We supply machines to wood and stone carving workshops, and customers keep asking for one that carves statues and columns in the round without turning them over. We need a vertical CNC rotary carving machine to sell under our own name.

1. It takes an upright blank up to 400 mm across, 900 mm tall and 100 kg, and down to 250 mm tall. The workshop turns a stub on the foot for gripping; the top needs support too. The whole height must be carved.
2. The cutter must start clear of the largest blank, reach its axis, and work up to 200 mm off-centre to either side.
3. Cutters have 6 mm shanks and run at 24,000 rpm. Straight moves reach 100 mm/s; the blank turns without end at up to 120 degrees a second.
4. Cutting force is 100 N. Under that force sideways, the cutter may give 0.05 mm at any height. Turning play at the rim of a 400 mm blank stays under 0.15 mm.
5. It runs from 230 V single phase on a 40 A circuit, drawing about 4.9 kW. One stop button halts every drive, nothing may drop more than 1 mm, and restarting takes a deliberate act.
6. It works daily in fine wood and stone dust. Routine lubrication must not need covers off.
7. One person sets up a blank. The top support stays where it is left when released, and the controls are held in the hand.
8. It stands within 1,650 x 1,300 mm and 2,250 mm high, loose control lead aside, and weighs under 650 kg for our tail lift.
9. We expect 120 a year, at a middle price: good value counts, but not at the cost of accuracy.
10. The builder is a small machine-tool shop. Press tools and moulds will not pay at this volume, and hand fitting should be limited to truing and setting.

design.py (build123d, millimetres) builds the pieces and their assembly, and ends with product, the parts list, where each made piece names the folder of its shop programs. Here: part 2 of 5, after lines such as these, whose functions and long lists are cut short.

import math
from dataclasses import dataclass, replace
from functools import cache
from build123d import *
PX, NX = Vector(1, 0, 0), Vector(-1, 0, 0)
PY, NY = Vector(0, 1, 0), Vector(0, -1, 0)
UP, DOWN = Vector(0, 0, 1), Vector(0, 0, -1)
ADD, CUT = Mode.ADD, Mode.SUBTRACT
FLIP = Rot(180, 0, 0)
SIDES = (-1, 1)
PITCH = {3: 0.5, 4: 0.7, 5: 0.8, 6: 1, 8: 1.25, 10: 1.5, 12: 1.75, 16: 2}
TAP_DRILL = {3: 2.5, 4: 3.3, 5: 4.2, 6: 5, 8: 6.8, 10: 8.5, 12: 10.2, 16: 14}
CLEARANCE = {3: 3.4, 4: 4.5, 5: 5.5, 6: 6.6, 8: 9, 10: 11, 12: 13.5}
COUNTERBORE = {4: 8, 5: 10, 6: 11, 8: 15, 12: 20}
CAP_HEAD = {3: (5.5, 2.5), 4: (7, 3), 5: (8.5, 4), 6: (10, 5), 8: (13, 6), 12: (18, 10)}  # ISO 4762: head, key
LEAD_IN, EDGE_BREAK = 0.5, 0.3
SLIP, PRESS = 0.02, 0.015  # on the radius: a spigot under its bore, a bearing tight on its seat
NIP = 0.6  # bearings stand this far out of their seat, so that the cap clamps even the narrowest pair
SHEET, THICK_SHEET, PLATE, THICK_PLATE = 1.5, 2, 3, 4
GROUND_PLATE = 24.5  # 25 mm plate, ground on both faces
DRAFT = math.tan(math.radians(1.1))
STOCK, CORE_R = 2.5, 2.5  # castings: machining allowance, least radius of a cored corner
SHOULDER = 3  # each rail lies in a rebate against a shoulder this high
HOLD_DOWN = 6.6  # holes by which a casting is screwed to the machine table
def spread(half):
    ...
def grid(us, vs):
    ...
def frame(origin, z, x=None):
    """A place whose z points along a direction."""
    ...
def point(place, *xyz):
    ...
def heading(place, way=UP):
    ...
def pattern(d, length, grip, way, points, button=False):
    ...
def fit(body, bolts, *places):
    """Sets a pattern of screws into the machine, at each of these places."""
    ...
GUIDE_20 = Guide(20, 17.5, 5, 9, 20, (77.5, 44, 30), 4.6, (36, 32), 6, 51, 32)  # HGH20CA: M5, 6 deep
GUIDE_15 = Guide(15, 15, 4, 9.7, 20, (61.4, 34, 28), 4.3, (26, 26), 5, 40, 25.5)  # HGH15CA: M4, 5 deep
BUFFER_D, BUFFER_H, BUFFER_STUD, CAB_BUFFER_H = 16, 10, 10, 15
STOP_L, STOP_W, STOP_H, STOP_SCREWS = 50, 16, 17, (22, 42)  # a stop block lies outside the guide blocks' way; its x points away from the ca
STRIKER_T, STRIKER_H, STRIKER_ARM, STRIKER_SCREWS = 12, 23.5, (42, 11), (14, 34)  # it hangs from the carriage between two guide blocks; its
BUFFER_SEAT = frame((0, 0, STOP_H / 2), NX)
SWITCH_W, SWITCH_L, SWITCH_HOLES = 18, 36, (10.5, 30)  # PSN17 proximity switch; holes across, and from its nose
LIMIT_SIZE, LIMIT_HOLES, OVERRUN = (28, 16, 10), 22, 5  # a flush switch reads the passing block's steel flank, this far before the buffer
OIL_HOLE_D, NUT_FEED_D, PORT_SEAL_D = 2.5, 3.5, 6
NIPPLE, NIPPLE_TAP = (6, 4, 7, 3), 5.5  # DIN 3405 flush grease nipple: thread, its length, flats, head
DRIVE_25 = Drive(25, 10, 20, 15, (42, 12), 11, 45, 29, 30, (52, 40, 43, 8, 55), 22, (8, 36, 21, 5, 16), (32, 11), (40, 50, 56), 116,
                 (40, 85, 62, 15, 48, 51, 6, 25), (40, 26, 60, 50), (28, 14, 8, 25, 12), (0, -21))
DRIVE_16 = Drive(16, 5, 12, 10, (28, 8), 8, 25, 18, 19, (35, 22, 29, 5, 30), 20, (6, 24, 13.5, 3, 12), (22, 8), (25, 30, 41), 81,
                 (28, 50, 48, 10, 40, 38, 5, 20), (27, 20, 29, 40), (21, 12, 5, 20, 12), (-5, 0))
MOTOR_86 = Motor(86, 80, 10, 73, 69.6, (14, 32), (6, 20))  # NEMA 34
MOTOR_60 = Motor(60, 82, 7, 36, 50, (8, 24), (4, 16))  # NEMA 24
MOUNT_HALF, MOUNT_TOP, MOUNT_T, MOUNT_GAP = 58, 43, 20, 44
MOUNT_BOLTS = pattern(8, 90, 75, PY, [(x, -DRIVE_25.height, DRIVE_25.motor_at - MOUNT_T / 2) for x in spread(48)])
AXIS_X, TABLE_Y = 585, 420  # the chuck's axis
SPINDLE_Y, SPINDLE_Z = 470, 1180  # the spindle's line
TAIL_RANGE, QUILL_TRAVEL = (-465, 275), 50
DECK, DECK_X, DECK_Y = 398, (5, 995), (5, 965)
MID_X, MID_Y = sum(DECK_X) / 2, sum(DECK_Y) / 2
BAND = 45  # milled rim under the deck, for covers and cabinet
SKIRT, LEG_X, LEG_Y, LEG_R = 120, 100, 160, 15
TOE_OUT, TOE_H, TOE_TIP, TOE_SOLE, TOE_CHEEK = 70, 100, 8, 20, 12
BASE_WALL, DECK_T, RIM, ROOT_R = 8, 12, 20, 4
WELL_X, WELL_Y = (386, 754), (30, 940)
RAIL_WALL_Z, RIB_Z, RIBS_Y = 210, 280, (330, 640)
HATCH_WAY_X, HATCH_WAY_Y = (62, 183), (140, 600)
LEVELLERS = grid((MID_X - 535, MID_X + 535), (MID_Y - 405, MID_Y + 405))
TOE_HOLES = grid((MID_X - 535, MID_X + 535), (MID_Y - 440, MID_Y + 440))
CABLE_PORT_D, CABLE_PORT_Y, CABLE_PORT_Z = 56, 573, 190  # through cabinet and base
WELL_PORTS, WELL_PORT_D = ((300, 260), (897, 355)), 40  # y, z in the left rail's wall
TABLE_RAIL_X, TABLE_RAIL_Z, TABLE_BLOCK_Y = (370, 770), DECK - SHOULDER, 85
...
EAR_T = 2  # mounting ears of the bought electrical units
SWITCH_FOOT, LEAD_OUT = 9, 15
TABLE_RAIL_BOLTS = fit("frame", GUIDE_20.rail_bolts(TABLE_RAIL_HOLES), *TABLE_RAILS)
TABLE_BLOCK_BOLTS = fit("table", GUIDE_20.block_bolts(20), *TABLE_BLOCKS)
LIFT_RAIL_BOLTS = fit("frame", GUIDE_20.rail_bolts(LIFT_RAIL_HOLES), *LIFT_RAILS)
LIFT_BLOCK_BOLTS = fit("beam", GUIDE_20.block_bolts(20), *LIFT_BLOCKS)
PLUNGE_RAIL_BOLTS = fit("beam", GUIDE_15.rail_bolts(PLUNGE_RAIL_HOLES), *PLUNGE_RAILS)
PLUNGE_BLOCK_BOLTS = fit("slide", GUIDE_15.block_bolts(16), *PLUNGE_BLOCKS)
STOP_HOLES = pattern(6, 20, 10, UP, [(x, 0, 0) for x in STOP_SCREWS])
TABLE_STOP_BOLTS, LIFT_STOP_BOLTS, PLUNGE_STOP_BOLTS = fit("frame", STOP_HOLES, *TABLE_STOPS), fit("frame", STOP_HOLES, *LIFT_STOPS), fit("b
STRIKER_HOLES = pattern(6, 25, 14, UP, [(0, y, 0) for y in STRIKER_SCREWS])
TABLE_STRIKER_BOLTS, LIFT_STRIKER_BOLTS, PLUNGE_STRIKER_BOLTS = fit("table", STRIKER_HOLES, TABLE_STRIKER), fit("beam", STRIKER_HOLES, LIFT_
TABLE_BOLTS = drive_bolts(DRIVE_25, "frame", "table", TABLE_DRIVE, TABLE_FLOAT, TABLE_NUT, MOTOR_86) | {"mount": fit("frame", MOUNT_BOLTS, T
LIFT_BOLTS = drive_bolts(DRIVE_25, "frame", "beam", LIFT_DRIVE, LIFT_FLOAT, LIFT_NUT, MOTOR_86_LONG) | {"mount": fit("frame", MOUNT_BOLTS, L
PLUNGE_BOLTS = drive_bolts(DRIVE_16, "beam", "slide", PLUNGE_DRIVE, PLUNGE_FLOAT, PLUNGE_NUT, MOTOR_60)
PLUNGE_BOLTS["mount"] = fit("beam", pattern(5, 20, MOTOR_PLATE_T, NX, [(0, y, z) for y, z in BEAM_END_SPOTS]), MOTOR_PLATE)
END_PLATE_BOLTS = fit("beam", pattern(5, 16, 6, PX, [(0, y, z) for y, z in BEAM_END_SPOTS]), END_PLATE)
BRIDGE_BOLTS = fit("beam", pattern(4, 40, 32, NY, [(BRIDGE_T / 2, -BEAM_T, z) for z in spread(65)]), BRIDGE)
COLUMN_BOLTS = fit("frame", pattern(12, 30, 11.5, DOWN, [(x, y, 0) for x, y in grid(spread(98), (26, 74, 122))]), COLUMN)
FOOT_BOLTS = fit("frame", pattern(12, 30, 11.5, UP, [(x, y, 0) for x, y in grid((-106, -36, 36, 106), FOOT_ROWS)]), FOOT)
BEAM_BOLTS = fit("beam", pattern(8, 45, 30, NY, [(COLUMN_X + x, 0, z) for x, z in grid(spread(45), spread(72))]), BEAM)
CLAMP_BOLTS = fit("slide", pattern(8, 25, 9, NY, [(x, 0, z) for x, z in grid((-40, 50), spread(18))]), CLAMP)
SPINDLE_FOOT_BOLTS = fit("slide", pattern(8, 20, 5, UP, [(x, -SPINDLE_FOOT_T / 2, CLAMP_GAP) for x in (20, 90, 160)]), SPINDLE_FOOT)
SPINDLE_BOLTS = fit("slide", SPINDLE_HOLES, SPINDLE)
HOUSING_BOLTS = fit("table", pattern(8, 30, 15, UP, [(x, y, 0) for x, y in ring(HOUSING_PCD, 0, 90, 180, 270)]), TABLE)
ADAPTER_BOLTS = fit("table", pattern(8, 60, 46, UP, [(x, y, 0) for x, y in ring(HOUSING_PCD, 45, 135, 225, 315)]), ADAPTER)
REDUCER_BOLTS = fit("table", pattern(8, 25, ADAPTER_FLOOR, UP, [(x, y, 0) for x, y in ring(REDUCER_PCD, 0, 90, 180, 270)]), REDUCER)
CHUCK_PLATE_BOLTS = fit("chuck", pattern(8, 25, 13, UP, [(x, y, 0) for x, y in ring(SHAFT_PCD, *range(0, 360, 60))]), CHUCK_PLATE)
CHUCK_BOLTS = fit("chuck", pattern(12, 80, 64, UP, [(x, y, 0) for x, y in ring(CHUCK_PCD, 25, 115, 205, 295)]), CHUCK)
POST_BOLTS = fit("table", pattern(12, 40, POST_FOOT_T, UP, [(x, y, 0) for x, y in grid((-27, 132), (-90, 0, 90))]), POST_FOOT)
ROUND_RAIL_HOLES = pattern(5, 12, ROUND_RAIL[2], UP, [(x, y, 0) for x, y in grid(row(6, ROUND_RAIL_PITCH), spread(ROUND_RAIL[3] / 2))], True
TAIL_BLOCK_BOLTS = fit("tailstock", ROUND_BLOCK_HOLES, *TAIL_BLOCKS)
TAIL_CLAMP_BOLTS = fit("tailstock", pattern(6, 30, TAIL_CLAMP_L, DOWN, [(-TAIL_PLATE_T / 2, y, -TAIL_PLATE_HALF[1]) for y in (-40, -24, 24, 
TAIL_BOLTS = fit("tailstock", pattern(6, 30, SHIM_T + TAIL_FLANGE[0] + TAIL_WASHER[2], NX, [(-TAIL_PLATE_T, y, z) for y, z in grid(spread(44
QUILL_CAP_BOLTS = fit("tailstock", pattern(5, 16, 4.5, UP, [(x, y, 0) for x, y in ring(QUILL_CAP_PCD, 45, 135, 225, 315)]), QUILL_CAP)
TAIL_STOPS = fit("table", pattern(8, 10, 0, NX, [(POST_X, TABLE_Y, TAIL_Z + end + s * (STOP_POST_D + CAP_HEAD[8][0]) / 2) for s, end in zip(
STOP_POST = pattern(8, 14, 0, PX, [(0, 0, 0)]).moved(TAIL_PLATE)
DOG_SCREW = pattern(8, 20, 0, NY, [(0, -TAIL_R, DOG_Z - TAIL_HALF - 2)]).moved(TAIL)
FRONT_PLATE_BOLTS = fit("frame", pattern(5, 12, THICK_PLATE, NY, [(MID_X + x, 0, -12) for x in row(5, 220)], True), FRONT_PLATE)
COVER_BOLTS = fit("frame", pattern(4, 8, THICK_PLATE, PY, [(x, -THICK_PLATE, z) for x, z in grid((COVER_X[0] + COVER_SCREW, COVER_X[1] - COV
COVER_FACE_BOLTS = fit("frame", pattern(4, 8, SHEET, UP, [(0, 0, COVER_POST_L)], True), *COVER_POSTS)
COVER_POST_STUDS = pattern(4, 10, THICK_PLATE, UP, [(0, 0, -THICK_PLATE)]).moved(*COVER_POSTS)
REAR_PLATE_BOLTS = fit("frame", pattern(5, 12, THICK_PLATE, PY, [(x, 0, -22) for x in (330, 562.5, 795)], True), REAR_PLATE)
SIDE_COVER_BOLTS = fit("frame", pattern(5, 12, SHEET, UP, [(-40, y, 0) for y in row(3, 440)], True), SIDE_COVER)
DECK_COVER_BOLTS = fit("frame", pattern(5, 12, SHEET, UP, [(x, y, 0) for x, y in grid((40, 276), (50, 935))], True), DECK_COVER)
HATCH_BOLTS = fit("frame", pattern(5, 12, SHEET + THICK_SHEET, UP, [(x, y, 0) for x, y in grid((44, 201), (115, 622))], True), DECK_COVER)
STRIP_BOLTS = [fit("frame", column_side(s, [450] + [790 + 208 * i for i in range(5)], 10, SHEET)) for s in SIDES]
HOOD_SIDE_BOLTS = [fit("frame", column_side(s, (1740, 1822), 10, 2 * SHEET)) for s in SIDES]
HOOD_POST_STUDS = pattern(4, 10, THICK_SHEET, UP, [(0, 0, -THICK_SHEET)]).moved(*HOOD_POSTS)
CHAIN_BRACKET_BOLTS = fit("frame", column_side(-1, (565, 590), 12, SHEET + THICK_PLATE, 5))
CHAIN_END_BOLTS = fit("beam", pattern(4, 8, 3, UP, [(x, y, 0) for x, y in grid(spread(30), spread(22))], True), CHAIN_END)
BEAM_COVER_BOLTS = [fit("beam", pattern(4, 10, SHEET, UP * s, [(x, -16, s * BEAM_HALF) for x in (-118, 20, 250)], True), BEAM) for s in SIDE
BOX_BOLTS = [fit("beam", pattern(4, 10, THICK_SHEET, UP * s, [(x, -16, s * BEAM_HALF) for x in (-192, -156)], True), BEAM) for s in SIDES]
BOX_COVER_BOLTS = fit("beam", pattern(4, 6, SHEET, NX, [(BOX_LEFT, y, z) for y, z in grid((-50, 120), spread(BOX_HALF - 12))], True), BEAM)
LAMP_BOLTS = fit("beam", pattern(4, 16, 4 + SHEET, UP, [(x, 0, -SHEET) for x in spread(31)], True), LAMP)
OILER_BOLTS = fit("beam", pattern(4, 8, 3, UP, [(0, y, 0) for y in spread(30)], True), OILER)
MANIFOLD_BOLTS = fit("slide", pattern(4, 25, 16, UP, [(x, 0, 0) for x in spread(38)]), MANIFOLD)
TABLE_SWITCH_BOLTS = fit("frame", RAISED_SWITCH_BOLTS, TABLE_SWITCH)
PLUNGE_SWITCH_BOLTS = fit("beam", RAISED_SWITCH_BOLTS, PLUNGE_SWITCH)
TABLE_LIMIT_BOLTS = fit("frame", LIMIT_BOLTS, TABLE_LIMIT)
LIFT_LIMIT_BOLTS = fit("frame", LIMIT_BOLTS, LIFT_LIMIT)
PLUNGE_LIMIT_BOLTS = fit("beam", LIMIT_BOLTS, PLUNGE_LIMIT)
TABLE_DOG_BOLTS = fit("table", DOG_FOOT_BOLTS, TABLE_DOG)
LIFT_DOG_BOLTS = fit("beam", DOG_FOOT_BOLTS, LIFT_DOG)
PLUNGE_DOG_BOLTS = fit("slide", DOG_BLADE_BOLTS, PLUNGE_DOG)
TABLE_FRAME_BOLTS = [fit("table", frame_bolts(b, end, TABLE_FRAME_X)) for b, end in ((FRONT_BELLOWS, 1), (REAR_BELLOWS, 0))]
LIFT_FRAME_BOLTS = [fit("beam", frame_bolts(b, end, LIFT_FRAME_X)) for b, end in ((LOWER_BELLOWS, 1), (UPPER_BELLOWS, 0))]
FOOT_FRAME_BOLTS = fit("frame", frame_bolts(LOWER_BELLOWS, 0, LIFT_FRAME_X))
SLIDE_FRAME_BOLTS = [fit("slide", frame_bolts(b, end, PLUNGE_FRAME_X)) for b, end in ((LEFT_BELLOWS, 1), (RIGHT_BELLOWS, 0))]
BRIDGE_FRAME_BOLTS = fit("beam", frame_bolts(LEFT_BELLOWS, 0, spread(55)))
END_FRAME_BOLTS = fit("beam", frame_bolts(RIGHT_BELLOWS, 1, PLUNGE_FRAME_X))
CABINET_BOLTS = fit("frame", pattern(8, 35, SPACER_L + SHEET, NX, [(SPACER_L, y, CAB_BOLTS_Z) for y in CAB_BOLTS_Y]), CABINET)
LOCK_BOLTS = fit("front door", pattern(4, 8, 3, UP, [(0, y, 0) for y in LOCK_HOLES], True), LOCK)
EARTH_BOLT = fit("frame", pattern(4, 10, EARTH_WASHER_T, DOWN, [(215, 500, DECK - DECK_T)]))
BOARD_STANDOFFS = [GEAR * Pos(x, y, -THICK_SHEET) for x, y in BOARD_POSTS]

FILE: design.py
BOARD_BOLTS = fit("frame", pattern(3, 6, BOARD_SIZE[2], UP, [(0, 0, STANDOFF_L)], True), *BOARD_STANDOFFS)


def ear_bolts(points):
    return pattern(4, 8, EAR_T, UP, [(x, y, 0) for x, y in points], True)


DRIVE_EARS = ear_bolts(grid([0], spread(DRIVE_SIZE[1] / 2 - 6)))
INVERTER_EARS = ear_bolts(grid(spread(48), spread(INVERTER_SIZE[1] / 2 - 6)))
SUPPLY_EARS = ear_bolts(grid(spread(SUPPLY_SIZE[0] / 2 - 6), spread(15)))
FILTER_EARS = ear_bolts(grid(spread(FILTER_SIZE[0] / 2 - 6), [0]))
DIN_HOLES = replace(ear_bolts(grid(spread(DIN_L / 2 - 10), [0])), grip=1)
FRONT_GEAR_BOLTS = [fit("frame", bolts, place) for bolts, place in ((DIN_HOLES, DIN_RAIL), (FILTER_EARS, FILTER), (SUPPLY_EARS, MOTOR_SUPPLY))]
REAR_GEAR_BOLTS = [fit("frame", DRIVE_EARS, *STEP_DRIVES), fit("frame", INVERTER_EARS, INVERTER)]


def behind(t, *patterns):
    """The places on the far side of a sheet where these screws come through."""
    return [spot * Pos(0, 0, -t) * FLIP for bolts in patterns for spot in bolts.spots]


# sheet is too thin for a thread: the clinch nuts, by the piece that they are pressed into
CLINCH_NUTS = {
    "Cabinet body": [CABINET * frame((x, y, z), way) for z, way in ((CAB_H - CAB_HEAD + SHEET, UP), (CAB_SILL - SHEET, DOWN)) for x, y in PIVOTS],
    "Front door": behind(SHEET, LOCK_BOLTS), "Front gear plate": behind(THICK_SHEET, *FRONT_GEAR_BOLTS), "Rear gear plate": behind(THICK_SHEET, *REAR_GEAR_BOLTS),
    "Motor box floor": behind(THICK_SHEET, BOX_COVER_BOLTS)[::2], "Motor box top": behind(THICK_SHEET, BOX_COVER_BOLTS)[1::2] + behind(THICK_SHEET, CHAIN_END_BOLTS, OILER_BOLTS),
    "Left cover end": behind(SHEET, COVER_BOLTS)[:2], "Right cover end": behind(SHEET, COVER_BOLTS)[2:],
}

# ISO 2338 dowels: each spot lies in the joint, with z toward the piece that is set on it
# Mates are bolted up and trued, their dowel holes drilled and reamed through both at once, and they stay a pair
DOWEL_D, DOWEL_L = 8, 20
DOWELLED = [("Base", "Column foot"), ("Table", "Post foot"), ("Lift plate", "Beam"), ("Slide", "Spindle clamp"), ("Column", "Column foot")]  # the first keeps the dowels
FOOT_DOWELS = [FOOT * frame((x, y, 0), UP) for x, y in zip(spread(71), FOOT_ROWS)]
POST_DOWELS = [POST_FOOT * frame((x, y, 0), UP) for x, y in ((-27, 45), (132, -40))]
BEAM_DOWELS = [BEAM * frame((COLUMN_X + x, 0, z), NY) for x, z in ((-18, -72), (18, 72))]
CLAMP_DOWELS = [CLAMP * frame((x, 0, 0), NY) for x in (-40, 50)]
COLUMN_DOWELS = [COLUMN * frame((x, 100, 0), UP) for x in spread(66)]

# Table and lift are greased from outside: a nipple for each block's port and each nut
TABLE_PORTS = [(x - AXIS_X, y) for x, y in grid(TABLE_RAIL_X, spread(TABLE_BLOCK_Y + GUIDE_20.port))] + [tuple((TABLE.inverse() * TABLE_NUT * DRIVE_25.feed_hole).position)[:2]]
TABLE_NIPPLES = [TABLE * Pos(x, y, GROUND_PLATE) for x, y in TABLE_PORTS]
LIFT_PORTS = grid(spread(LIFT_RAIL_X), spread(LIFT_BLOCK_Z + GUIDE_20.port)) + [DRIVE_25.feed]
LIFT_WAY_Y = -16.5
LIFT_NIPPLES = [LIFT * frame((x, LIFT_WAY_Y, math.copysign(BEAM_HALF, z)), UP * math.copysign(1, z)) for x, z in LIFT_PORTS]


# ================================================================ features
LOW, HIGH = (Align.CENTER, Align.CENTER, Align.MIN), (Align.CENTER, Align.CENTER, Align.MAX)


def across(axis, at):
    """The sketch plane square to an axis, and the way along it: X is drawn in y, z; Y in x, z; Z in x, y."""
    return {"X": (Plane.YZ.offset(at), PX), "Y": (Plane.XZ.offset(-at), PY), "Z": (Plane.XY.offset(at), UP)}[axis]


def outline(corners):
    """A sketch through corners (u, v) or (u, v, radius)."""
    with BuildSketch() as sketch:
        Polygon(*[c[:2] for c in corners], align=None)
        for u, v, radius in (c for c in corners if len(c) == 3):
            fillet(sketch.vertices().sort_by_distance((u, v, 0))[0], radius)
    return sketch.sketch


def oblong(us, vs, radius=0):
    return [(us[i], vs[j], radius) if radius else (us[i], vs[j]) for i, j in ((0, 0), (1, 0), (1, 1), (0, 1))]


def mirrored(half):
    """Closes the right half of an outline with its mirror image."""
    return half + [(-u, *rest) for u, *rest in reversed(half)]


def prism(axis, span, corners, mode=ADD):
    plane, way = across(axis, min(span))
    extrude(plane * outline(corners), abs(span[1] - span[0]), dir=way, mode=mode)


def block(xs, ys, zs, mode=ADD, radius=0):
    prism("Z", zs, oblong(xs, ys, radius), mode)


def rods(places, d, span, mode=ADD):
    """Cylinders along the z of each place."""
    with Locations(*[place * Pos(0, 0, min(span)) for place in places]):
        Cylinder(d / 2, abs(span[1] - span[0]), align=LOW, mode=mode)


def rod(d, span, mode=ADD, at=Pos()):
    rods([at], d, span, mode)


def spots(points, z=0):
    return [Pos(x, y, z) for x, y in points]


def turned(section, mode=ADD, at=Pos()):
    """Revolves an outline of (radius, z) about the z of a place."""
    revolve(at * (Plane.XZ * outline(section)), Axis(at.position, heading(at)), mode=mode)


def seat(d, top, bottom, at=Pos()):
    """A bored seat with a lead-in at its top."""
    r, inward = d / 2, math.copysign(LEAD_IN, bottom - top)
    turned([(0, top), (r + LEAD_IN, top), (r, top + inward), (r, bottom), (0, bottom)], CUT, at)


def hexagon(flats, span, mode=ADD, at=Pos()):
    with BuildSketch(Plane(at).offset(min(span))) as sketch:
        RegularPolygon(flats / 2, 6, major_radius=False)
    extrude(sketch.sketch, abs(span[1] - span[0]), mode=mode)


def slots(plane, points, length, width, depth, angle=0, mode=CUT):
    with BuildSketch(plane) as sketch:
        with Locations(*points):
            SlotOverall(length, width, rotation=angle)
    extrude(sketch.sketch, depth, mode=mode)


def thread_depth(bolts):
    return math.ceil(bolts.length - bolts.grip + 1.5 * PITCH[bolts.d])


def tap(origin, *patterns, through=0):
    """Tapped holes for these screws, in a piece that stands at origin: blind, or through a wall of that thickness."""
    for bolts in patterns:
        places, depth = bolts.within(origin).spots, through or thread_depth(bolts)
        rods(places, bolts.d, (-depth, 0), CUT)
        if not through:
            rods(places, TAP_DRILL[bolts.d], (-depth - math.ceil(2 * PITCH[bolts.d]), -depth), CUT)


def clear(origin, *patterns, sunk=0):
    """Clearance holes for these screws; sunk counterbores them up to that height above the joint."""
    for bolts in patterns:
        places = bolts.within(origin).spots
        rods(places, CLEARANCE[bolts.d], (0, bolts.grip), CUT)
        if sunk:
            rods(places, COUNTERBORE[bolts.d], (bolts.grip, sunk), CUT)


def ream(origin, dowels, depth):
    """Dowel holes; a negative depth goes into the piece below the joint."""
    rods([origin.inverse() * place for place in dowels], DOWEL_D, (0, depth), CUT)


def nipple_hole(place, depth):
    """A tapped hole for a grease nipple, drilled on to that depth."""
    rod(NIPPLE[0], (-NIPPLE_TAP, 0), CUT, place)
    rod(TAP_DRILL[NIPPLE[0]], (-depth, -NIPPLE_TAP), CUT, place)


def clinch(origin, name, t=SHEET):
    """Holes for the clinch nuts of this piece."""
    rods([origin.inverse() * nut for nut in CLINCH_NUTS[name]], CLINCH_HOLE, (-t, 0), CUT)


def folded(axis, span, skin, t=SHEET, radii=None):
    """Sheet bent along a line of corners; the metal lies to the left of it. The inside radius is one thickness unless given."""
    corners = [Vector(*c) for c in skin]
    lefts = [UP.cross(b - a).normalized() for a, b in zip(corners, corners[1:])]
    near, far = [skin[0]], [tuple(corners[0] + lefts[0] * t)[:2]]
    for corner, a, b, radius in zip(corners[1:], lefts, lefts[1:], radii or [t] * len(skin)):
        inward = a.cross(b).Z > 0
        other = corner + (a + b) * t / (1 + a.dot(b))
        near.append((corner.X, corner.Y, radius + t * inward))
        far.append((other.X, other.Y, radius + t * (not inward)))
    prism(axis, span, near + [skin[-1], tuple(corners[-1] + lefts[-1] * t)[:2]] + far[::-1])


# ================================================================ castings
def ridges(core):
    """The sharp outer edges of a core, which would leave sharp inside corners in the iron."""
    sides = {}
    for face in core.faces():
        for edge in face.edges():
            sides.setdefault(edge, []).append(face.normal_at(edge @ 0.5))
    return [edge for edge, normals in sides.items() if len(normals) == 2 and normals[0].cross(normals[1]).dot(edge % 0.5) > 0.5]


def base_half(z):
    """Half the base's length and width at a height, as cast."""
    out = STOCK + (DECK - BAND - z) * DRAFT
    return DECK_X[1] - MID_X + out, DECK_Y[1] - MID_Y + out


def base_taper(axis, low, high, wall=0):
    mid = (MID_X, MID_Y)[axis]
    return [(mid + s * (base_half(z)[axis] - wall), z) for s, z in ((-1, low), (1, low), (1, high), (-1, high))]


@cache
def base_body(top=DECK):
    """The base's outside, with its four toes."""
    toe, leg, reach = DECK_X[1] - MID_X + 5 + TOE_OUT, MID_Y - LEG_Y, spread(1200)
    with BuildPart() as body:
        half = [(toe, 0), (toe - TOE_TIP * DRAFT, TOE_TIP), (base_half(TOE_H)[0] - 1, TOE_H)]
        prism("Y", reach, [(MID_X + x, z) for x, z in mirrored(half)])
        prism("X", reach, [(MID_Y + y, z) for y, z in mirrored([(leg, 0), (leg + TOE_H * DRAFT, TOE_H)])], CUT)
        for s in SIDES:
            inner, outer, lean = leg + TOE_CHEEK + 2, base_half(0)[1] - TOE_CHEEK - 2, (TOE_H - TOE_SOLE) * DRAFT
            pocket = [(inner + lean, TOE_SOLE, 5), (outer - lean, TOE_SOLE, 5), (outer, TOE_H), (inner, TOE_H)]
            prism("X", reach, [(MID_Y + s * y, *rest) for y, *rest in pocket], CUT)
        prism("Y", reach, base_taper(0, 0, top))
        prism("X", reach, base_taper(1, 0, top), Mode.INTERSECT)
    return body.part


def rib(axis, span, centre, half):
    """Takes a rib that hangs from the deck out of the core, with a radius at its root."""
    wide, roof = half[-1][0], DECK - DECK_T
    root = [(wide, roof, ROOT_R), (wide + 2 * ROOT_R, roof), (wide + 2 * ROOT_R, DECK)]
    prism(axis, span, [(centre + u, *rest) for u, *rest in mirrored(half + root)], CUT)


@cache
def base_hollow(beyond=12):
    """All that the core forms: the room under the deck, the hollow legs and the arches between them. The inside is."""
    inside_x, inside_y, rim_z = (DECK_X[0] + RIM, DECK_X[1] - RIM), (DECK_Y[0] + RIM, DECK_Y[1] - RIM), DECK - BAND - 3
    arch_x, arch_y = (LEG_X, 2 * MID_X - LEG_X), (LEG_Y, 2 * MID_Y - LEG_Y)
    outer_x, outer_y = (-beyond, 2 * MID_X + beyond), (-beyond, 2 * MID_Y + beyond)
    with BuildPart() as room:
        prism("Y", outer_y, base_taper(0, TOE_SOLE - 6, rim_z, BASE_WALL))
        prism("X", outer_x, base_taper(1, TOE_SOLE - 6, rim_z, BASE_WALL), Mode.INTERSECT)
        block((arch_x[0] - BASE_WALL, arch_x[1] + BASE_WALL), outer_y, (0, SKIRT - LEG_R - 5), CUT)
        block(outer_x, (arch_y[0] - BASE_WALL, arch_y[1] + BASE_WALL), (0, SKIRT - LEG_R - 5), CUT)
        block(inside_x, inside_y, (rim_z, DECK - DECK_T), radius=LEG_R)
        fillet(room.edges().group_by(Axis.Z)[-1], ROOT_R + 1)
        for x in TABLE_RAIL_X:
            rib("Y", outer_y, x, [(BASE_WALL / 2, RAIL_WALL_Z), (BASE_WALL / 2, DECK - 36, 6), (16, DECK - 24)])
        for y, xs in grid(RIBS_Y, ((0, TABLE_RAIL_X[0]), (TABLE_RAIL_X[1], 2 * MID_X))):
            rib("X", xs, y, [(BASE_WALL / 2, RIB_Z)])
        for y in FOOT_ROWS:
            rib("X", (0, COLUMN_X + COLUMN_HALF), COLUMN_Y + y, [(18, DECK - 24)])
        for ys in ((0, SHELF_PADS[0][1] + 4), (SHELF_PADS[1][0] - 4, SHELF_PADS[1][1] + 4)):
            block((TABLE_RAIL_X[0], SHELF_X[1]), ys, (SHELF_Z - SHELF_T, SHELF_Z - 3), CUT)
        for ys in SHELF_PADS:
            block(SHELF_X, ys, (SHELF_Z - 3, SHELF_Z + STOCK), CUT)
        fillet(ridges(room.part), CORE_R)
        for xs, ys in ((WELL_X, WELL_Y), (HATCH_WAY_X, HATCH_WAY_Y)):
            block(xs, ys, (DECK - DECK_T - ROOT_R - 1, DECK + beyond), radius=LEG_R)
        rods([frame((TABLE_RAIL_X[0], y, z), PX) for y, z in WELL_PORTS], WELL_PORT_D, spread(18))
        rod(CABLE_PORT_D, (-beyond, RIM), at=frame((0, CABLE_PORT_Y, CABLE_PORT_Z), PX))
        for axis, span, (a, b) in (("Y", outer_y, arch_x), ("X", outer_x, arch_y)):
            prism(axis, span, [(a, -beyond), (b, -beyond), (b, SKIRT, LEG_R), (a, SKIRT, LEG_R)])
    return room.part


RAIL_SEATS = ((TABLE_RAIL_X[0] - GUIDE_20.width / 2, WELL_X[0] + 14), (WELL_X[1] - 14, TABLE_RAIL_X[1] + GUIDE_20.width / 2 + 0.5))
RAIL_SEATS_Y, SEAT_R = (SPINDLE_Y - 362, SPINDLE_Y + 362), 8.5
DECK_PORTS = [(COLUMN_X + COLUMN_PORT[0], COLUMN_Y + COLUMN_PORT[1], COLUMN_PORT[2]),
              *[(p.X, p.Y, 16) for p in (point(TABLE_LIMIT, LIMIT_SIZE[0] / 2 + LEAD_OUT, -LIMIT_SIZE[1] / 2, 0), point(TABLE_SWITCH, SWITCH_L + LEAD_OUT, 0, 0))]]


def make_base():
    with BuildPart() as base:
        add(base_body())
        with BuildSketch(Plane.XY.offset(DECK - BAND)):
            add(outline(oblong((-20, 1020), (-20, 990))))
            add(outline(oblong(DECK_X, DECK_Y, 3)), mode=CUT)
        extrude(amount=BAND, dir=UP, mode=CUT)
        for xs in RAIL_SEATS:
            block(xs, RAIL_SEATS_Y, (TABLE_RAIL_Z, DECK), CUT, SEAT_R)
        for ys in SHELF_PADS:
            block(SHELF_X, ys, (SHELF_Z, SHELF_Z + STOCK), CUT)
        for x, y, d in DECK_PORTS:
            rod(d, (DECK - 40, DECK), CUT, Pos(x, y))
        tap(Pos(), TABLE_RAIL_BOLTS, FRONT_PLATE_BOLTS, REAR_PLATE_BOLTS, COVER_POST_STUDS, TABLE_LIMIT_BOLTS)
        tap(Pos(), CABINET_BOLTS, through=RIM)
        tap(Pos(), SIDE_COVER_BOLTS, DECK_COVER_BOLTS, HATCH_BOLTS, TABLE_SWITCH_BOLTS, TABLE_STOP_BOLTS, EARTH_BOLT, through=DECK_T)
        tap(Pos(), FOOT_BOLTS, through=24)
        tap(Pos(), TABLE_BOLTS["fixed"], TABLE_BOLTS["floating"], TABLE_BOLTS["mount"], through=SHELF_T)
        ream(Pos(), FOOT_DOWELS, -24)
        rods(spots(LEVELLERS), 16, (0, TOE_SOLE), CUT)
        rods(spots(TOE_HOLES), HOLD_DOWN, (0, TOE_SOLE), CUT)
        add(base_hollow(), mode=CUT)
    return base.part


@cache
def column_body(stock=0):
    """The column's outside. With stock, it is the shape as cast."""
    back = COLUMN_HALF - (COLUMN_DEEP - COLUMN_BAND) * DRAFT
    front = [(COLUMN_HALF + stock - (COLUMN_BAND + stock) * DRAFT, -stock), (COLUMN_HALF + stock, COLUMN_BAND)] if stock else [(COLUMN_HALF, 0)]
    with BuildPart() as body:
        prism("Z", (-2 * stock, COLUMN_H), mirrored(front + [(COLUMN_HALF, COLUMN_BAND), (back, COLUMN_DEEP, 8)]))
        ends = [(-STOCK, COLUMN_H - (COLUMN_BAND + STOCK) * DRAFT), (COLUMN_BAND, COLUMN_H), (COLUMN_DEEP, COLUMN_H - COLUMN_DEEP * DRAFT)]
        sole = [(COLUMN_DEEP, -stock * 0.6), (COLUMN_BAND, -2 * stock), (-STOCK, -stock * 1.7)] if stock else [(COLUMN_DEEP, 0), (-STOCK, 0)]
        prism("X", spread(COLUMN_HALF + STOCK), ends + sole, Mode.INTERSECT)
    return body.part


@cache
def column_trough(stock=0):
    """The cored trough in which the ball screw lies, with two pads for its supports.."""
    lean = 2 * DRAFT * (TROUGH_DEEP + STOCK)
    with BuildPart() as trough:
        prism("Z", (0, COLUMN_H + 1), mirrored([(TROUGH_HALF + lean, -2 * STOCK), (TROUGH_HALF, TROUGH_DEEP, 5)]))
        prism("X", spread(COLUMN_HALF), [(-3 * STOCK, 0), (COLUMN_DEEP, 0), (COLUMN_DEEP, COLUMN_SOLE + lean), (-3 * STOCK, COLUMN_SOLE - lean)], CUT)
        for zs in COLUMN_PADS:
            block(spread(PAD_HALF), (PAD_Y - stock, TROUGH_DEEP), zs, CUT)
        fillet([edge for edge in ridges(trough.part) if edge.center().Y > 0 and edge.center().Z < COLUMN_H], CORE_R)
    return trough.part

@cache
def column_hollow(beyond=1):
    """The core: a channel round the trough, crossed by the ribs, open at the top and at three windows in the back.."""
    side, back, trough = COLUMN_HALF - COLUMN_WALL, COLUMN_DEEP - COLUMN_WALL, TROUGH_HALF + COLUMN_WALL
    half = [(trough, TROUGH_DEEP + COLUMN_WALL, 10), (trough + 3, COLUMN_LAND, 4), (side - 8, COLUMN_LAND, 4), (side, COLUMN_LAND + 10, 6), (side - 2, back, 6)]
    with BuildPart() as core:
        prism("Z", (COLUMN_SOLE, COLUMN_H + beyond), mirrored(half))
        for z in COLUMN_RIBS:
            block(spread(COLUMN_HALF), (0, COLUMN_DEEP), (z - COLUMN_WALL / 2, z + COLUMN_WALL / 2), CUT)
        fillet([edge for edge in ridges(core.part) if edge.center().Z < COLUMN_H], CORE_R)
        rods([Pos(x, COLUMN_PORT[1], z) for x, z in grid(spread(RIB_PORT_X), COLUMN_RIBS)], COLUMN_PORT[2], spread(COLUMN_WALL))
        slots(Plane.XZ.offset(-back), [(0, z) for z in COLUMN_WINDOWS], *COLUMN_WINDOW, -COLUMN_WALL - beyond, 90, ADD)
    return core.part


LIFT_SEAT_Z = [LIFT_MID - COLUMN_Z + s * 602 for s in SIDES]
LIFT_SEAT_X = (-LIFT_RAIL_X - GUIDE_20.width / 2, LIFT_RAIL_X + GUIDE_20.width / 2 + 0.5)
COLUMN_HOLDS = [(x, z) for x, z in grid(spread(22), COLUMN_WINDOWS)]


def make_column():
    with BuildPart() as column:
        add(column_body())
        add([column_trough(), column_hollow()], mode=CUT)
        prism("Y", (0, SHOULDER), oblong(LIFT_SEAT_X, LIFT_SEAT_Z, SEAT_R), CUT)
        rod(COLUMN_PORT[2], (0, COLUMN_SOLE), CUT, Pos(*COLUMN_PORT[:2]))
        rods([frame((x, TROUGH_DEEP, z), PY) for x, z in COLUMN_HOLDS], HOLD_DOWN, (0, COLUMN_WALL), CUT)
        tap(COLUMN, LIFT_RAIL_BOLTS, through=COLUMN_LAND - SHOULDER)
        tap(COLUMN, HOOD_POST_STUDS, through=COLUMN_LAND)
        tap(COLUMN, LIFT_BOLTS["fixed"], LIFT_BOLTS["floating"], LIFT_BOLTS["mount"], through=TROUGH_DEEP + COLUMN_WALL - PAD_Y)
        tap(COLUMN, COLUMN_BOLTS, LIFT_STOP_BOLTS, LIFT_LIMIT_BOLTS, *STRIP_BOLTS, *HOOD_SIDE_BOLTS, CHAIN_BRACKET_BOLTS)
        ream(COLUMN, COLUMN_DOWELS, DOWEL_L / 2 + 4)
    return column.part


# ================================================================ plates
def make_column_foot():
    with BuildPart() as foot:
        block(spread(COLUMN_HALF), FOOT_Y, (0, GROUND_PLATE), radius=3)
        clear(FOOT, FOOT_BOLTS, COLUMN_BOLTS, sunk=GROUND_PLATE)
        rod(COLUMN_PORT[2], (0, GROUND_PLATE), CUT, Pos(*COLUMN_PORT[:2]))
        tap(FOOT, FOOT_FRAME_BOLTS)
        ream(FOOT, FOOT_DOWELS, GROUND_PLATE)
        ream(FOOT, COLUMN_DOWELS, -GROUND_PLATE)
    return foot.part


def make_table():
    with BuildPart() as table:
        block([x - AXIS_X for x in TABLE_X], spread(TABLE_HALF), (0, GROUND_PLATE), radius=3)
        seat(HOUSING_PILOT[0], 0, GROUND_PLATE)
        clear(TABLE, TABLE_BLOCK_BOLTS, TABLE_BOLTS["housing"], TABLE_STRIKER_BOLTS, HOUSING_BOLTS, sunk=GROUND_PLATE)
        for spot in spots(TABLE_PORTS, GROUND_PLATE):
            nipple_hole(spot, GROUND_PLATE / 2)
            turned([(0, 0), (TAP_DRILL[NIPPLE[0]] / 2, 0), (0, -1.5)], CUT, spot * Pos(0, 0, -GROUND_PLATE / 2))  # the drill's point
        rods(spots(TABLE_PORTS), OIL_HOLE_D, (0, GROUND_PLATE), CUT)
        tap(TABLE, POST_BOLTS, through=GROUND_PLATE)
        tap(TABLE, *TABLE_FRAME_BOLTS, TABLE_DOG_BOLTS)
        rod(12, (0, GROUND_PLATE), CUT, Pos(HOME_R, 0))
        ream(TABLE, POST_DOWELS, -GROUND_PLATE)
    return table.part


def make_lift_plate():
    with BuildPart() as plate:
        prism("Y", (-LIFT_T, 0), oblong(spread(LIFT_HALF), spread(BEAM_HALF), 2))
        block(LIFT_RIB, (0, SHOULDER), spread(BEAM_HALF))
        clear(LIFT, LIFT_BLOCK_BOLTS, LIFT_BOLTS["housing"], LIFT_STRIKER_BOLTS, sunk=LIFT_T)
        for nipple, (x, z) in zip(LIFT_NIPPLES, LIFT_PORTS):
            nipple_hole(LIFT.inverse() * nipple, BEAM_HALF - abs(z) + OIL_HOLE_D / 2)
            rod(OIL_HOLE_D, (LIFT_WAY_Y, 0), CUT, frame((x, 0, z), PY))
        tap(LIFT, BEAM_BOLTS, through=LIFT_T)
        tap(LIFT, *LIFT_FRAME_BOLTS)
        ream(LIFT, BEAM_DOWELS, -LIFT_T)
    return plate.part


PLUNGE_SEAT_Z = (-PLUNGE_RAIL_Z - GUIDE_15.width / 2, PLUNGE_RAIL_Z + GUIDE_15.width / 2 + 0.5)


def make_beam():
    with BuildPart() as beam:
        block(BEAM_X, (-BEAM_T, 0), spread(BEAM_HALF))
        block(BEAM_X, (-BEAM_T, -BEAM_WEB), spread(BEAM_TROUGH), CUT)
        block(BEAM_X, (-BEAM_T, PLUNGE_RAIL_Y), PLUNGE_SEAT_Z, CUT)
        clear(BEAM, BEAM_BOLTS, sunk=BEAM_T)
        tap(BEAM, PLUNGE_BOLTS["fixed"], PLUNGE_BOLTS["floating"], through=BEAM_WEB)
        tap(BEAM, PLUNGE_RAIL_BOLTS, PLUNGE_STOP_BOLTS, PLUNGE_LIMIT_BOLTS, BRIDGE_BOLTS, PLUNGE_BOLTS["mount"], END_PLATE_BOLTS)
        tap(BEAM, *BEAM_COVER_BOLTS, *BOX_BOLTS, LAMP_BOLTS, PLUNGE_SWITCH_BOLTS, LIFT_DOG_BOLTS)
        ream(BEAM, BEAM_DOWELS, BEAM_T)
    return beam.part


def make_plunge_motor_plate():
    with BuildPart() as plate:
        prism("X", (-MOTOR_PLATE_T, 0), oblong(MOTOR_PLATE_Y, spread(68), 3))
        seat(MOTOR_60.pilot, 0, -MOTOR_PLATE_T, MOTOR_PLATE.inverse() * PLUNGE_MOTOR)
        clear(MOTOR_PLATE, PLUNGE_BOLTS["mount"])
        tap(MOTOR_PLATE, PLUNGE_BOLTS["motor"], through=MOTOR_PLATE_T)
    return plate.part


def make_beam_end_plate():
    with BuildPart() as plate:
        prism("X", (0, END_PLATE_T), oblong((END_PLATE_FRONT, 0), spread(BOX_HALF), 2))
        clear(END_PLATE, END_PLATE_BOLTS, sunk=END_PLATE_T)
        rod(END_PLUG_D, (-END_PLATE_T, 0), CUT, END_PLATE.inverse() * END_PLUG)
        tap(END_PLATE, END_FRAME_BOLTS, through=END_PLATE_T)
    return plate.part


def make_bellows_bridge():
    with BuildPart() as bridge:
        prism("X", (0, BRIDGE_T), oblong((END_PLATE_FRONT, -BEAM_T), spread(BRIDGE_HALF), 2))
        rod(2 * BRIDGE_ARCH, (0, BRIDGE_T), CUT, frame((0, -BEAM_WEB - DRIVE_16.height, 0), PX))
        clear(BRIDGE, BRIDGE_BOLTS, sunk=-END_PLATE_FRONT - BEAM_T)
        tap(BRIDGE, BRIDGE_FRAME_BOLTS, through=BRIDGE_T)
    return bridge.part


def make_slide():
    with BuildPart() as slide:
        prism("Y", (-SLIDE_T, 0), oblong(spread(SLIDE_HALF), spread(SLIDE_HALF), 2))
        block(spread(SLIDE_HALF), (0, SHOULDER), SLIDE_RIB)
        clear(SLIDE, PLUNGE_BLOCK_BOLTS, PLUNGE_BOLTS["housing"], PLUNGE_STRIKER_BOLTS, sunk=SLIDE_T)
        tap(SLIDE, CLAMP_BOLTS, through=SLIDE_T)
        tap(SLIDE, *SLIDE_FRAME_BOLTS, PLUNGE_DOG_BOLTS)
        ream(SLIDE, CLAMP_DOWELS, -SLIDE_T)
        for x, z, edge, d in OIL_WAYS:
            rod(d, (z - edge * OIL_HOLE_D, edge * SLIDE_HALF), CUT, Pos(x, OIL_WAY_Y))
            rod(OIL_HOLE_D, (OIL_WAY_Y, 0), CUT, frame((x, 0, z), PY))
    return slide.part


def make_stop_block():
    """It holds a rubber buffer end-on against the carriage's striker.."""
    with BuildPart() as stop:
        block((0, STOP_L), spread(STOP_W / 2), (0, STOP_H), radius=1)
        clear(Pos(), STOP_HOLES, sunk=STOP_H)
        tap(Pos(), pattern(4, BUFFER_STUD, 0, UP, [(0, 0, 0)]).moved(BUFFER_SEAT))
    return stop.part


def make_striker():
    """It reaches over the rail and meets the buffers, so that an overrun never loads a guide block.."""
    half, (reach, arm) = STOP_W / 2, STRIKER_ARM
    with BuildPart() as striker:
        prism("X", spread(STRIKER_T / 2), [(-half, 0, 1), (reach, 0, 1), (reach, -arm, 1), (half, -arm, 2), (half, -STRIKER_H, 1), (-half, -STRIKER_H, 1)])
        tap(Pos(), STRIKER_HOLES, through=arm)
    return striker.part


CLAMP_SLOT = (-CLAMP_GAP - 0.2, CLAMP_GAP)


def make_spindle_clamp():
    with BuildPart() as clamp:
        block(CLAMP_X, (-CLAMP_DEEP, 0), spread(CLAMP_HALF))
        block(CLAMP_X, (-CLAMP_DEEP, -CLAMP_WEB), CLAMP_SLOT, CUT)
        clear(CLAMP, CLAMP_BOLTS, sunk=CLAMP_WEB)
        clear(CLAMP, SPINDLE_FOOT_BOLTS, sunk=CLAMP_HALF - CLAMP_GAP)
        tap(CLAMP, MANIFOLD_BOLTS)
        ream(CLAMP, CLAMP_DOWELS, CLAMP_WEB)
    return clamp.part


def make_spindle_foot():
    with BuildPart() as foot:
        prism("Y", (-SPINDLE_FOOT_T - SPINDLE_LEDGE, 0), oblong(SPINDLE_FOOT_X, spread(CLAMP_GAP), 2))
        block(SPINDLE_FOOT_X, (-SPINDLE_FOOT_T - SPINDLE_LEDGE, -SPINDLE_FOOT_T), (-SPINDLE_HALF, CLAMP_GAP), CUT)
        clear(SPINDLE_FOOT, SPINDLE_BOLTS, sunk=SPINDLE_FOOT_T)
        tap(SPINDLE_FOOT, SPINDLE_FOOT_BOLTS)
    return foot.part


# ================================================================ ball screw supports
def support_outline(size):
    half, ear = size.ear[0], size.ear[1] - size.height
    root = size.ear[2] - CAP_HEAD[size.ear[3]][0] / 2 - size.waist - 0.1
    return mirrored([(half, -size.height, 1), (half, ear, 1), (size.waist, ear, root), (size.waist, size.crown, 2)])


def fixed_support(size):
    with BuildPart() as support:
        prism("Z", (0, size.fixed - NIP), support_outline(size))
        rod(size.cap[1], (0, size.wall), CUT)
        seat(size.bearing[0], size.fixed - NIP, size.wall)
        clear(Pos(), size.fixed_bolts)
        tap(Pos(), size.cap_bolts)
    return support.part


def floating_support(size):
    with BuildPart() as support:
        prism("Z", (0, size.floating), support_outline(size))
        seat(size.bearing[0], size.floating, 0)
        clear(Pos(), size.floating_bolts)
    return support.part


def bearing_cap(size):
    with BuildPart() as cap:
        block(spread(size.crown), spread(size.crown), (size.fixed, size.fixed + size.cap[0]), radius=2)
        rod(size.cap[1], (size.fixed, size.fixed + size.cap[0]), CUT)
        clear(Pos(), size.cap_bolts)
    return cap.part


def nut_housing(size):
    half, below, above, length = size.housing
    with BuildPart() as housing:
        block(spread(half), (-below, above), spread(length / 2), radius=2)
        seat(size.nut[0], length / 2, -length / 2)
        tap(Pos(), size.nut_bolts, size.housing_bolts)
        rod(NUT_FEED_D, (-above, 0), CUT, size.feed_hole)
    return housing.part


def make_fixed_support_20():
    return fixed_support(DRIVE_25)


def make_fixed_support_12():
    return fixed_support(DRIVE_16)


def make_floating_support_20():
    return floating_support(DRIVE_25)


def make_floating_support_12():
    return floating_support(DRIVE_16)


def make_bearing_cap_20():
    return bearing_cap(DRIVE_25)


def make_bearing_cap_12():
    return bearing_cap(DRIVE_16)


def make_nut_housing_25():
    return nut_housing(DRIVE_25)


def make_nut_housing_16():
    return nut_housing(DRIVE_16)


def make_motor_mount():
    """Its bore is the pilot of a NEMA 34 motor, and is open above for a key to reach the coupling's screw."""
    origin = Pos(0, 0, DRIVE_25.motor_at)
    with BuildPart() as mount:
        block(spread(MOUNT_HALF), (-DRIVE_25.height, MOUNT_TOP), (-MOUNT_T, 0), radius=2)
        seat(MOTOR_86.pilot, 0, -MOUNT_T)
        block(spread(MOUNT_GAP / 2), (0, MOUNT_TOP), (-MOUNT_T, 0), CUT)
        clear(origin, MOUNT_BOLTS, sunk=DRIVE_25.height + MOUNT_TOP)
        tap(Pos(), MOTOR_86.bolts, through=MOUNT_T)
    return mount.part


# ================================================================ rotary axis
def outer_corner(r, z, below=1):
    """The two points of a chamfer between an end face and the diameter below it; with below=-1, above it."""
    return [(r - LEAD_IN, z), (r, z - below * LEAD_IN)]


def mouth(r, z, below=1):
    """The same for a bore."""
    return [(r + LEAD_IN, z), (r, z - below * LEAD_IN)]


HOUSING_PILOT_R, CUP_SEAT_R, CONE_SEAT_R = HOUSING_PILOT[0] / 2 - 3 * SLIP, TAPER_BEARING[1] / 2 - PRESS, TAPER_BEARING[0] / 2 + PRESS
LOWER_CUP_Z, SHAFT_SHOULDER = (z + TAPER_BEARING[2] for z in TAPER_Z)
HOUSING_END, HOUSING_SPIGOT_R = -HOUSING_H - HOUSING_SPIGOT[1], HOUSING_SPIGOT[0] / 2 - 3 * SLIP
HOUSING_OUTSIDE = [*outer_corner(HOUSING_PILOT_R, HOUSING_PILOT[1]), (HOUSING_PILOT_R, 0), *outer_corner(HOUSING_D / 2, 0), *outer_corner(HOUSING_D / 2, -HOUSING_H, -1)[::-1],
                   (HOUSING_SPIGOT_R, -HOUSING_H), *outer_corner(HOUSING_SPIGOT_R, HOUSING_END, -1)[::-1]]
HOUSING_UPPER = [*mouth(SEAL[1] / 2, HOUSING_PILOT[1]), (SEAL[1] / 2, SEAL_Z), *mouth(CUP_SEAT_R, SEAL_Z), (CUP_SEAT_R, TAPER_Z[1]), (TAPER_SHOULDER / 2, TAPER_Z[1])]
HOUSING_LOWER = [*mouth(CUP_SEAT_R, HOUSING_END, -1), (CUP_SEAT_R, LOWER_CUP_Z), (TAPER_SHOULDER / 2, LOWER_CUP_Z)]


def make_rotary_housing():
    with BuildPart() as housing:
        turned(HOUSING_OUTSIDE + HOUSING_LOWER + HOUSING_UPPER[::-1])
        clear(TABLE, ADAPTER_BOLTS, sunk=HOUSING_H)
        tap(TABLE, HOUSING_BOLTS)
    return housing.part


ADAPTER_OUTSIDE = [*outer_corner(HOUSING_D / 2, 0), *outer_corner(HOUSING_D / 2, -ADAPTER_H, -1)[::-1]]
ADAPTER_INSIDE = [*mouth(HOUSING_SPIGOT[0] / 2, 0), (HOUSING_SPIGOT[0] / 2, ADAPTER_FLOOR - ADAPTER_H), (REDUCER_SPIGOT[0] / 2, ADAPTER_FLOOR - ADAPTER_H),
                  *mouth(REDUCER_SPIGOT[0] / 2, -ADAPTER_H, -1)[::-1]]


def make_reducer_adapter():
    """It joins the reducer's face (spigot 80, M8 on 95) to the housing."""
    with BuildPart() as adapter:
        turned(ADAPTER_OUTSIDE + ADAPTER_INSIDE[::-1])
        clear(ADAPTER, REDUCER_BOLTS)
        tap(ADAPTER, ADAPTER_BOLTS)
    return adapter.part


SHAFT_TOP, SHAFT_END_R, SHAFT_PILOT_R, CONE_SEAT_Z = SHAFT_FLANGE_Z[1] + SHAFT_PILOT[1], SHAFT_END_D / 2 - PRESS, SHAFT_PILOT[0] / 2 - SLIP, TAPER_Z[1] - 2
SHAFT_TAIL = [*outer_corner(SHAFT_END_R, SHAFT_END_Z, -1), (SHAFT_END_R, SHAFT_THREAD_Z), (TAPER_BEARING[0] / 2 - 1, SHAFT_THREAD_Z), (TAPER_BEARING[0] / 2, SHAFT_THREAD_Z + 1),
              (TAPER_BEARING[0] / 2, CONE_SEAT_Z - 1), (CONE_SEAT_R, CONE_SEAT_Z), (CONE_SEAT_R, SHAFT_SHOULDER),
              *outer_corner(SEAL[0] / 2, SHAFT_SHOULDER, -1), (SEAL[0] / 2, SHAFT_FLANGE_Z[0]), *outer_corner(SHAFT_FLANGE / 2, SHAFT_FLANGE_Z[0], -1)]
SHAFT_HEAD = [*outer_corner(SHAFT_PILOT_R, SHAFT_TOP), (SHAFT_PILOT_R, SHAFT_FLANGE_Z[1]), *outer_corner(SHAFT_FLANGE / 2, SHAFT_FLANGE_Z[1])]
KEY_FLOOR = SHAFT_END_D / 2 - KEY_DEEP


def make_rotary_shaft():
    with BuildPart() as shaft:
        turned([(0, SHAFT_END_Z)] + SHAFT_TAIL + SHAFT_HEAD[::-1] + [(0, SHAFT_TOP)])
        slots(Plane.XZ.offset(KEY_FLOOR), [(0, KEY_Z)], KEY_L, KEY_W, KEY_H, 90)
        tap(TABLE, CHUCK_PLATE_BOLTS, through=SHAFT_FLANGE_Z[1] - SHAFT_FLANGE_Z[0])
    return shaft.part


CHUCK_PLATE_TOP, REGISTER_R = CHUCK_PLATE_T + CHUCK_RECESS[1] - 0.5, CHUCK_RECESS[0] / 2 - SLIP
CHUCK_PLATE_OUTSIDE = [*outer_corner(REGISTER_R, CHUCK_PLATE_TOP), (REGISTER_R, CHUCK_PLATE_T), *outer_corner(CHUCK_PLATE_D / 2, CHUCK_PLATE_T), *outer_corner(CHUCK_PLATE_D / 2, 0, -1)[::-1]]


def make_chuck_plate():
    """Its spigot is the chuck's register."""
    with BuildPart() as plate:
        turned([(0, CHUCK_PLATE_TOP)] + CHUCK_PLATE_OUTSIDE + [(0, 0)])
        seat(SHAFT_PILOT[0], 0, CHUCK_PLATE_TOP)
        clear(CHUCK_PLATE, CHUCK_PLATE_BOLTS, sunk=CHUCK_PLATE_TOP)
        tap(CHUCK_PLATE, CHUCK_BOLTS, through=CHUCK_PLATE_T)
        rod(HOME_MARK[0], (0, HOME_MARK[1]), CUT, Pos(HOME_R, 0))
    return plate.part


# ================================================================ post and tailstock
def make_post_tube():
    with BuildPart() as tube:
        block((0, POST_DEEP), spread(POST_HALF), (0, POST_H), radius=POST_R)
        block((POST_WALL, POST_DEEP - POST_WALL), spread(POST_HALF - POST_WALL), (0, POST_H), CUT, POST_R - POST_WALL)
        tap(POST, TAIL_STOPS, through=POST_WALL)
    return tube.part


def make_post_foot():
    with BuildPart() as foot:
        block(POST_FOOT_X, spread(POST_FOOT_HALF), (0, POST_FOOT_T), radius=4)
        clear(POST_FOOT, POST_BOLTS)
        ream(POST_FOOT, POST_DOWELS, POST_FOOT_T)
        rod(POST_VENT, (0, POST_FOOT_T), CUT, Pos(POST_DEEP / 2, 0))  # vent
    return foot.part


def make_post_cap():
    with BuildPart() as cap:
        block((2, POST_DEEP - 2), spread(POST_HALF - 2), (0, PLATE), radius=POST_R - 2)
    return cap.part


def make_gusset():
    with BuildPart() as gusset:
        prism("Y", spread(GUSSET_T / 2), [(0, GUSSET_LAND), (GUSSET_LAND, 0), (GUSSET_OUT, 0), (GUSSET_OUT, GUSSET_LAND), (GUSSET_LAND / 2, GUSSET_H), (0, GUSSET_H)])
    return gusset.part


def make_rail_pad():
    with BuildPart() as pad:
        block(spread(POST_RAIL_L / 2), spread(PAD_W / 2), (0, PAD_T))
        tap(Pos(0, 0, -PAD_T), ROUND_RAIL_HOLES, through=PAD_T)
    return pad.part


def make_tailstock_plate():
    with BuildPart() as plate:
        prism("X", (-TAIL_PLATE_T, 0), oblong(*map(spread, TAIL_PLATE_HALF), 3))
        clear(TAIL_PLATE, TAIL_BLOCK_BOLTS, sunk=TAIL_PLATE_T)
        tap(TAIL_PLATE, STOP_POST, TAIL_BOLTS, through=TAIL_PLATE_T)
        tap(TAIL_PLATE, TAIL_CLAMP_BOLTS)
    return plate.part


def make_tailstock_shim():
    with BuildPart() as shim:
        prism("X", (TAIL_REACH, TAIL_REACH + SHIM_T), oblong(spread(TAIL_FLANGE[1]), spread(TAIL_NECK), 1))
        clear(TAIL, TAIL_BOLTS)
    return shim.part


TAIL_CLAMP_OUTLINE = [(TAIL_CLAMP_Y[0], TAIL_CLAMP_Z[0], 2), (TAIL_CLAMP_Y[1], TAIL_CLAMP_Z[0], 2), (TAIL_CLAMP_Y[1], TAIL_CLAMP_ARM[1], 5.5), (*TAIL_CLAMP_ARM[:2], 2),
                      (*TAIL_CLAMP_ARM[::2], 2), (TAIL_CLAMP_Y[1], TAIL_CLAMP_ARM[2], 5.5), (TAIL_CLAMP_Y[1], TAIL_CLAMP_Z[1], 2), (TAIL_CLAMP_Y[0], TAIL_CLAMP_Z[1], 2)]
SLIT_Z = (ROUND_RAIL[1], TAIL_CLAMP_Z[1] - TAIL_CLAMP_HINGE)

def make_tailstock_clamp():
    """A slit collar on the rail's shaft. The lever draws its free jaw against the fixed one, so the pinch stays out of the bushings."""
    length, shaft = spread(TAIL_CLAMP_L / 2), ROUND_RAIL[1]
    pinch = frame((0, 0, PINCH_Z), PY)
    with BuildPart() as clamp:
        prism("X", length, TAIL_CLAMP_OUTLINE)
        rod(TAIL_CLAMP_BORE, length, CUT, frame((0, 0, shaft), PX))
        block(length, spread(TAIL_CLAMP_SLOT / 2), (TAIL_CLAMP_Z[0], shaft), CUT)
        slots(Plane.YZ.offset(length[0]), [(0, sum(SLIT_Z) / 2)], SLIT_Z[1] - SLIT_Z[0], TAIL_CLAMP_SLIT, TAIL_CLAMP_L, 90)
        rod(CLEARANCE[8], (TAIL_CLAMP_Y[0], 0), CUT, pinch)
        rod(8, (0, TAIL_CLAMP_Y[1]), CUT, pinch)  # tapped for the lock lever
        clear(TAIL_CLAMPS[0], TAIL_CLAMP_BOLTS)
    return clamp.part


TAIL_SIDE = [(-TAIL_R, TAIL_R, TAIL_R - 1), (TAIL_NECK_X, TAIL_R, 5), (TAIL_NECK_X, TAIL_WAIST, 8.5), (TAIL_REACH - TAIL_FLANGE[0], TAIL_WAIST, 8.5),
             (TAIL_REACH - TAIL_FLANGE[0], TAIL_FLANGE[1], 1), (TAIL_REACH, TAIL_FLANGE[1], 1)]
TAIL_OUTLINE = [(x, -y, r) for x, y, r in TAIL_SIDE] + TAIL_SIDE[::-1]


def make_tailstock_body():
    with BuildPart() as body:
        prism("Z", spread(TAIL_HALF), TAIL_OUTLINE)
        for s in SIDES:
            block((TAIL_NECK_X, TAIL_REACH), spread(TAIL_FLANGE[1]), (s * TAIL_NECK, s * TAIL_HALF), CUT)
        seat(QUILL_D, TAIL_HALF, -TAIL_HALF)
        rods(TAIL_BOLTS.within(TAIL).spots, SET_OVER_D, (0, TAIL_BOLTS.grip), CUT)
        tap(TAIL, QUILL_CAP_BOLTS)
        tap(TAIL, DOG_SCREW, through=TAIL_R)
        rod(8, (-TAIL_R, 0), CUT, TAIL.inverse() * QUILL_LEVER)  # tapped for the quill's lever
    return body.part


QUILL_R, MORSE_END = (QUILL_D - QUILL_PLAY) / 2, (MORSE_2 - MORSE_L * MORSE_TAPER) / 2
QUILL_OUTSIDE = [(QUILL_R - 1, 0), (QUILL_R, 1), (QUILL_R, QUILL_L - 1), (QUILL_R - 1, QUILL_L)]
MORSE_SOCKET = [(MORSE_2 / 2, 0), (MORSE_END, MORSE_L), (TAP_DRILL[QUILL_THREAD] / 2, MORSE_L)]
DOG_SLOT_L, DOG_SLOT_Z = QUILL_TRAVEL + EJECT_TRAVEL + DOG_POINT[0], DOG_Z + (QUILL_TRAVEL - EJECT_TRAVEL) / 2


def make_quill():
    thread = [(QUILL_THREAD / 2, QUILL_L), (QUILL_THREAD / 2, QUILL_L - QUILL_THREAD_L), (TAP_DRILL[QUILL_THREAD] / 2, QUILL_L - QUILL_THREAD_L)]
    with BuildPart() as quill:
        turned(QUILL_OUTSIDE + thread + MORSE_SOCKET[::-1])
        slots(Plane.XZ.offset(QUILL_D / 2 - DOG_DEEP), [(0, DOG_SLOT_Z)], DOG_SLOT_L, DOG_SLOT, DOG_DEEP, 90)
    return quill.part


WHEEL_TOP = QUILL_CAP_T + 0.2 + WHEEL_SEAT[1]
SCREW_END = -COLLAR[1] - QUILL_SCREW_L
SCREW_TIP = SCREW_END - EJECTOR[1]
SCREW_THREAD = [*outer_corner(EJECTOR[0] / 2, SCREW_TIP, -1), (EJECTOR[0] / 2, SCREW_END), (QUILL_THREAD / 2, SCREW_END + 2), (QUILL_THREAD / 2, -COLLAR[1]), (COLLAR[0] / 2, -COLLAR[1])]
SCREW_SHANK = [(WHEEL_SEAT[0] / 2 - SLIP - LEAD_IN, WHEEL_TOP), (WHEEL_SEAT[0] / 2 - SLIP, WHEEL_TOP - LEAD_IN), (WHEEL_SEAT[0] / 2 - SLIP, WHEEL_TOP - WHEEL_SEAT[1]),
               (QUILL_JOURNAL / 2 - SLIP, WHEEL_TOP - WHEEL_SEAT[1]), (QUILL_JOURNAL / 2 - SLIP, 0), (COLLAR[0] / 2, 0)]
SCREW_RELIEF = (13, 4)


def make_quill_screw():
    with BuildPart() as screw:
        turned([(0, SCREW_TIP)] + SCREW_THREAD + SCREW_SHANK[::-1] + [(0, WHEEL_TOP)])
        turned(oblong((SCREW_RELIEF[0] / 2, QUILL_THREAD), (-COLLAR[1] - SCREW_RELIEF[1], -COLLAR[1])), CUT)
        block((-WHEEL_SEAT[0], -WHEEL_FLAT), spread(WHEEL_SEAT[0]), (WHEEL_TOP - WHEEL_FLAT_L, WHEEL_TOP), CUT)
    return screw.part


QUILL_CAP_OUTSIDE = [(QUILL_CAP_D / 2 - 1, QUILL_CAP_T), (QUILL_CAP_D / 2, QUILL_CAP_T - 1), (QUILL_CAP_D / 2, 0)]


def make_quill_cap():
    with BuildPart() as cap:
        turned([(0, QUILL_CAP_T)] + QUILL_CAP_OUTSIDE + [(0, 0)])
        rod(QUILL_JOURNAL, (0, QUILL_CAP_T), CUT)
        clear(QUILL_CAP, QUILL_CAP_BOLTS, sunk=QUILL_CAP_T)
    return cap.part


# ================================================================ sheet covers
COVER_SKIN = [(0, COVER_HALF), (-COVER_FLAT, COVER_HALF), (-COVER_FLAT - COVER_BULGE, 0), (-COVER_FLAT, -COVER_HALF), (0, -COVER_HALF)]
COVER_RADII = (3, COVER_R, 3)


def brushed(blank, t=SHEET):
    """A piece too large to tumble, with its cut edges brushed on both faces; round holes stay as cut."""
    with BuildPart() as piece:
        add(blank)
        chamfer([edge for edge in ridges(piece.part) if not edge.is_closed and abs(edge.length - t) > 0.01], EDGE_BREAK)
    return piece.part


def make_front_cover():
    with BuildPart() as cover:
        folded("X", COVER_X, COVER_SKIN, radii=COVER_RADII)
        rods(COVER_FACE_BOLTS.within(FRONT_COVER).spots, CLEARANCE[4], (-SHEET, 2 * SHEET), CUT)
    return cover.part.fix()
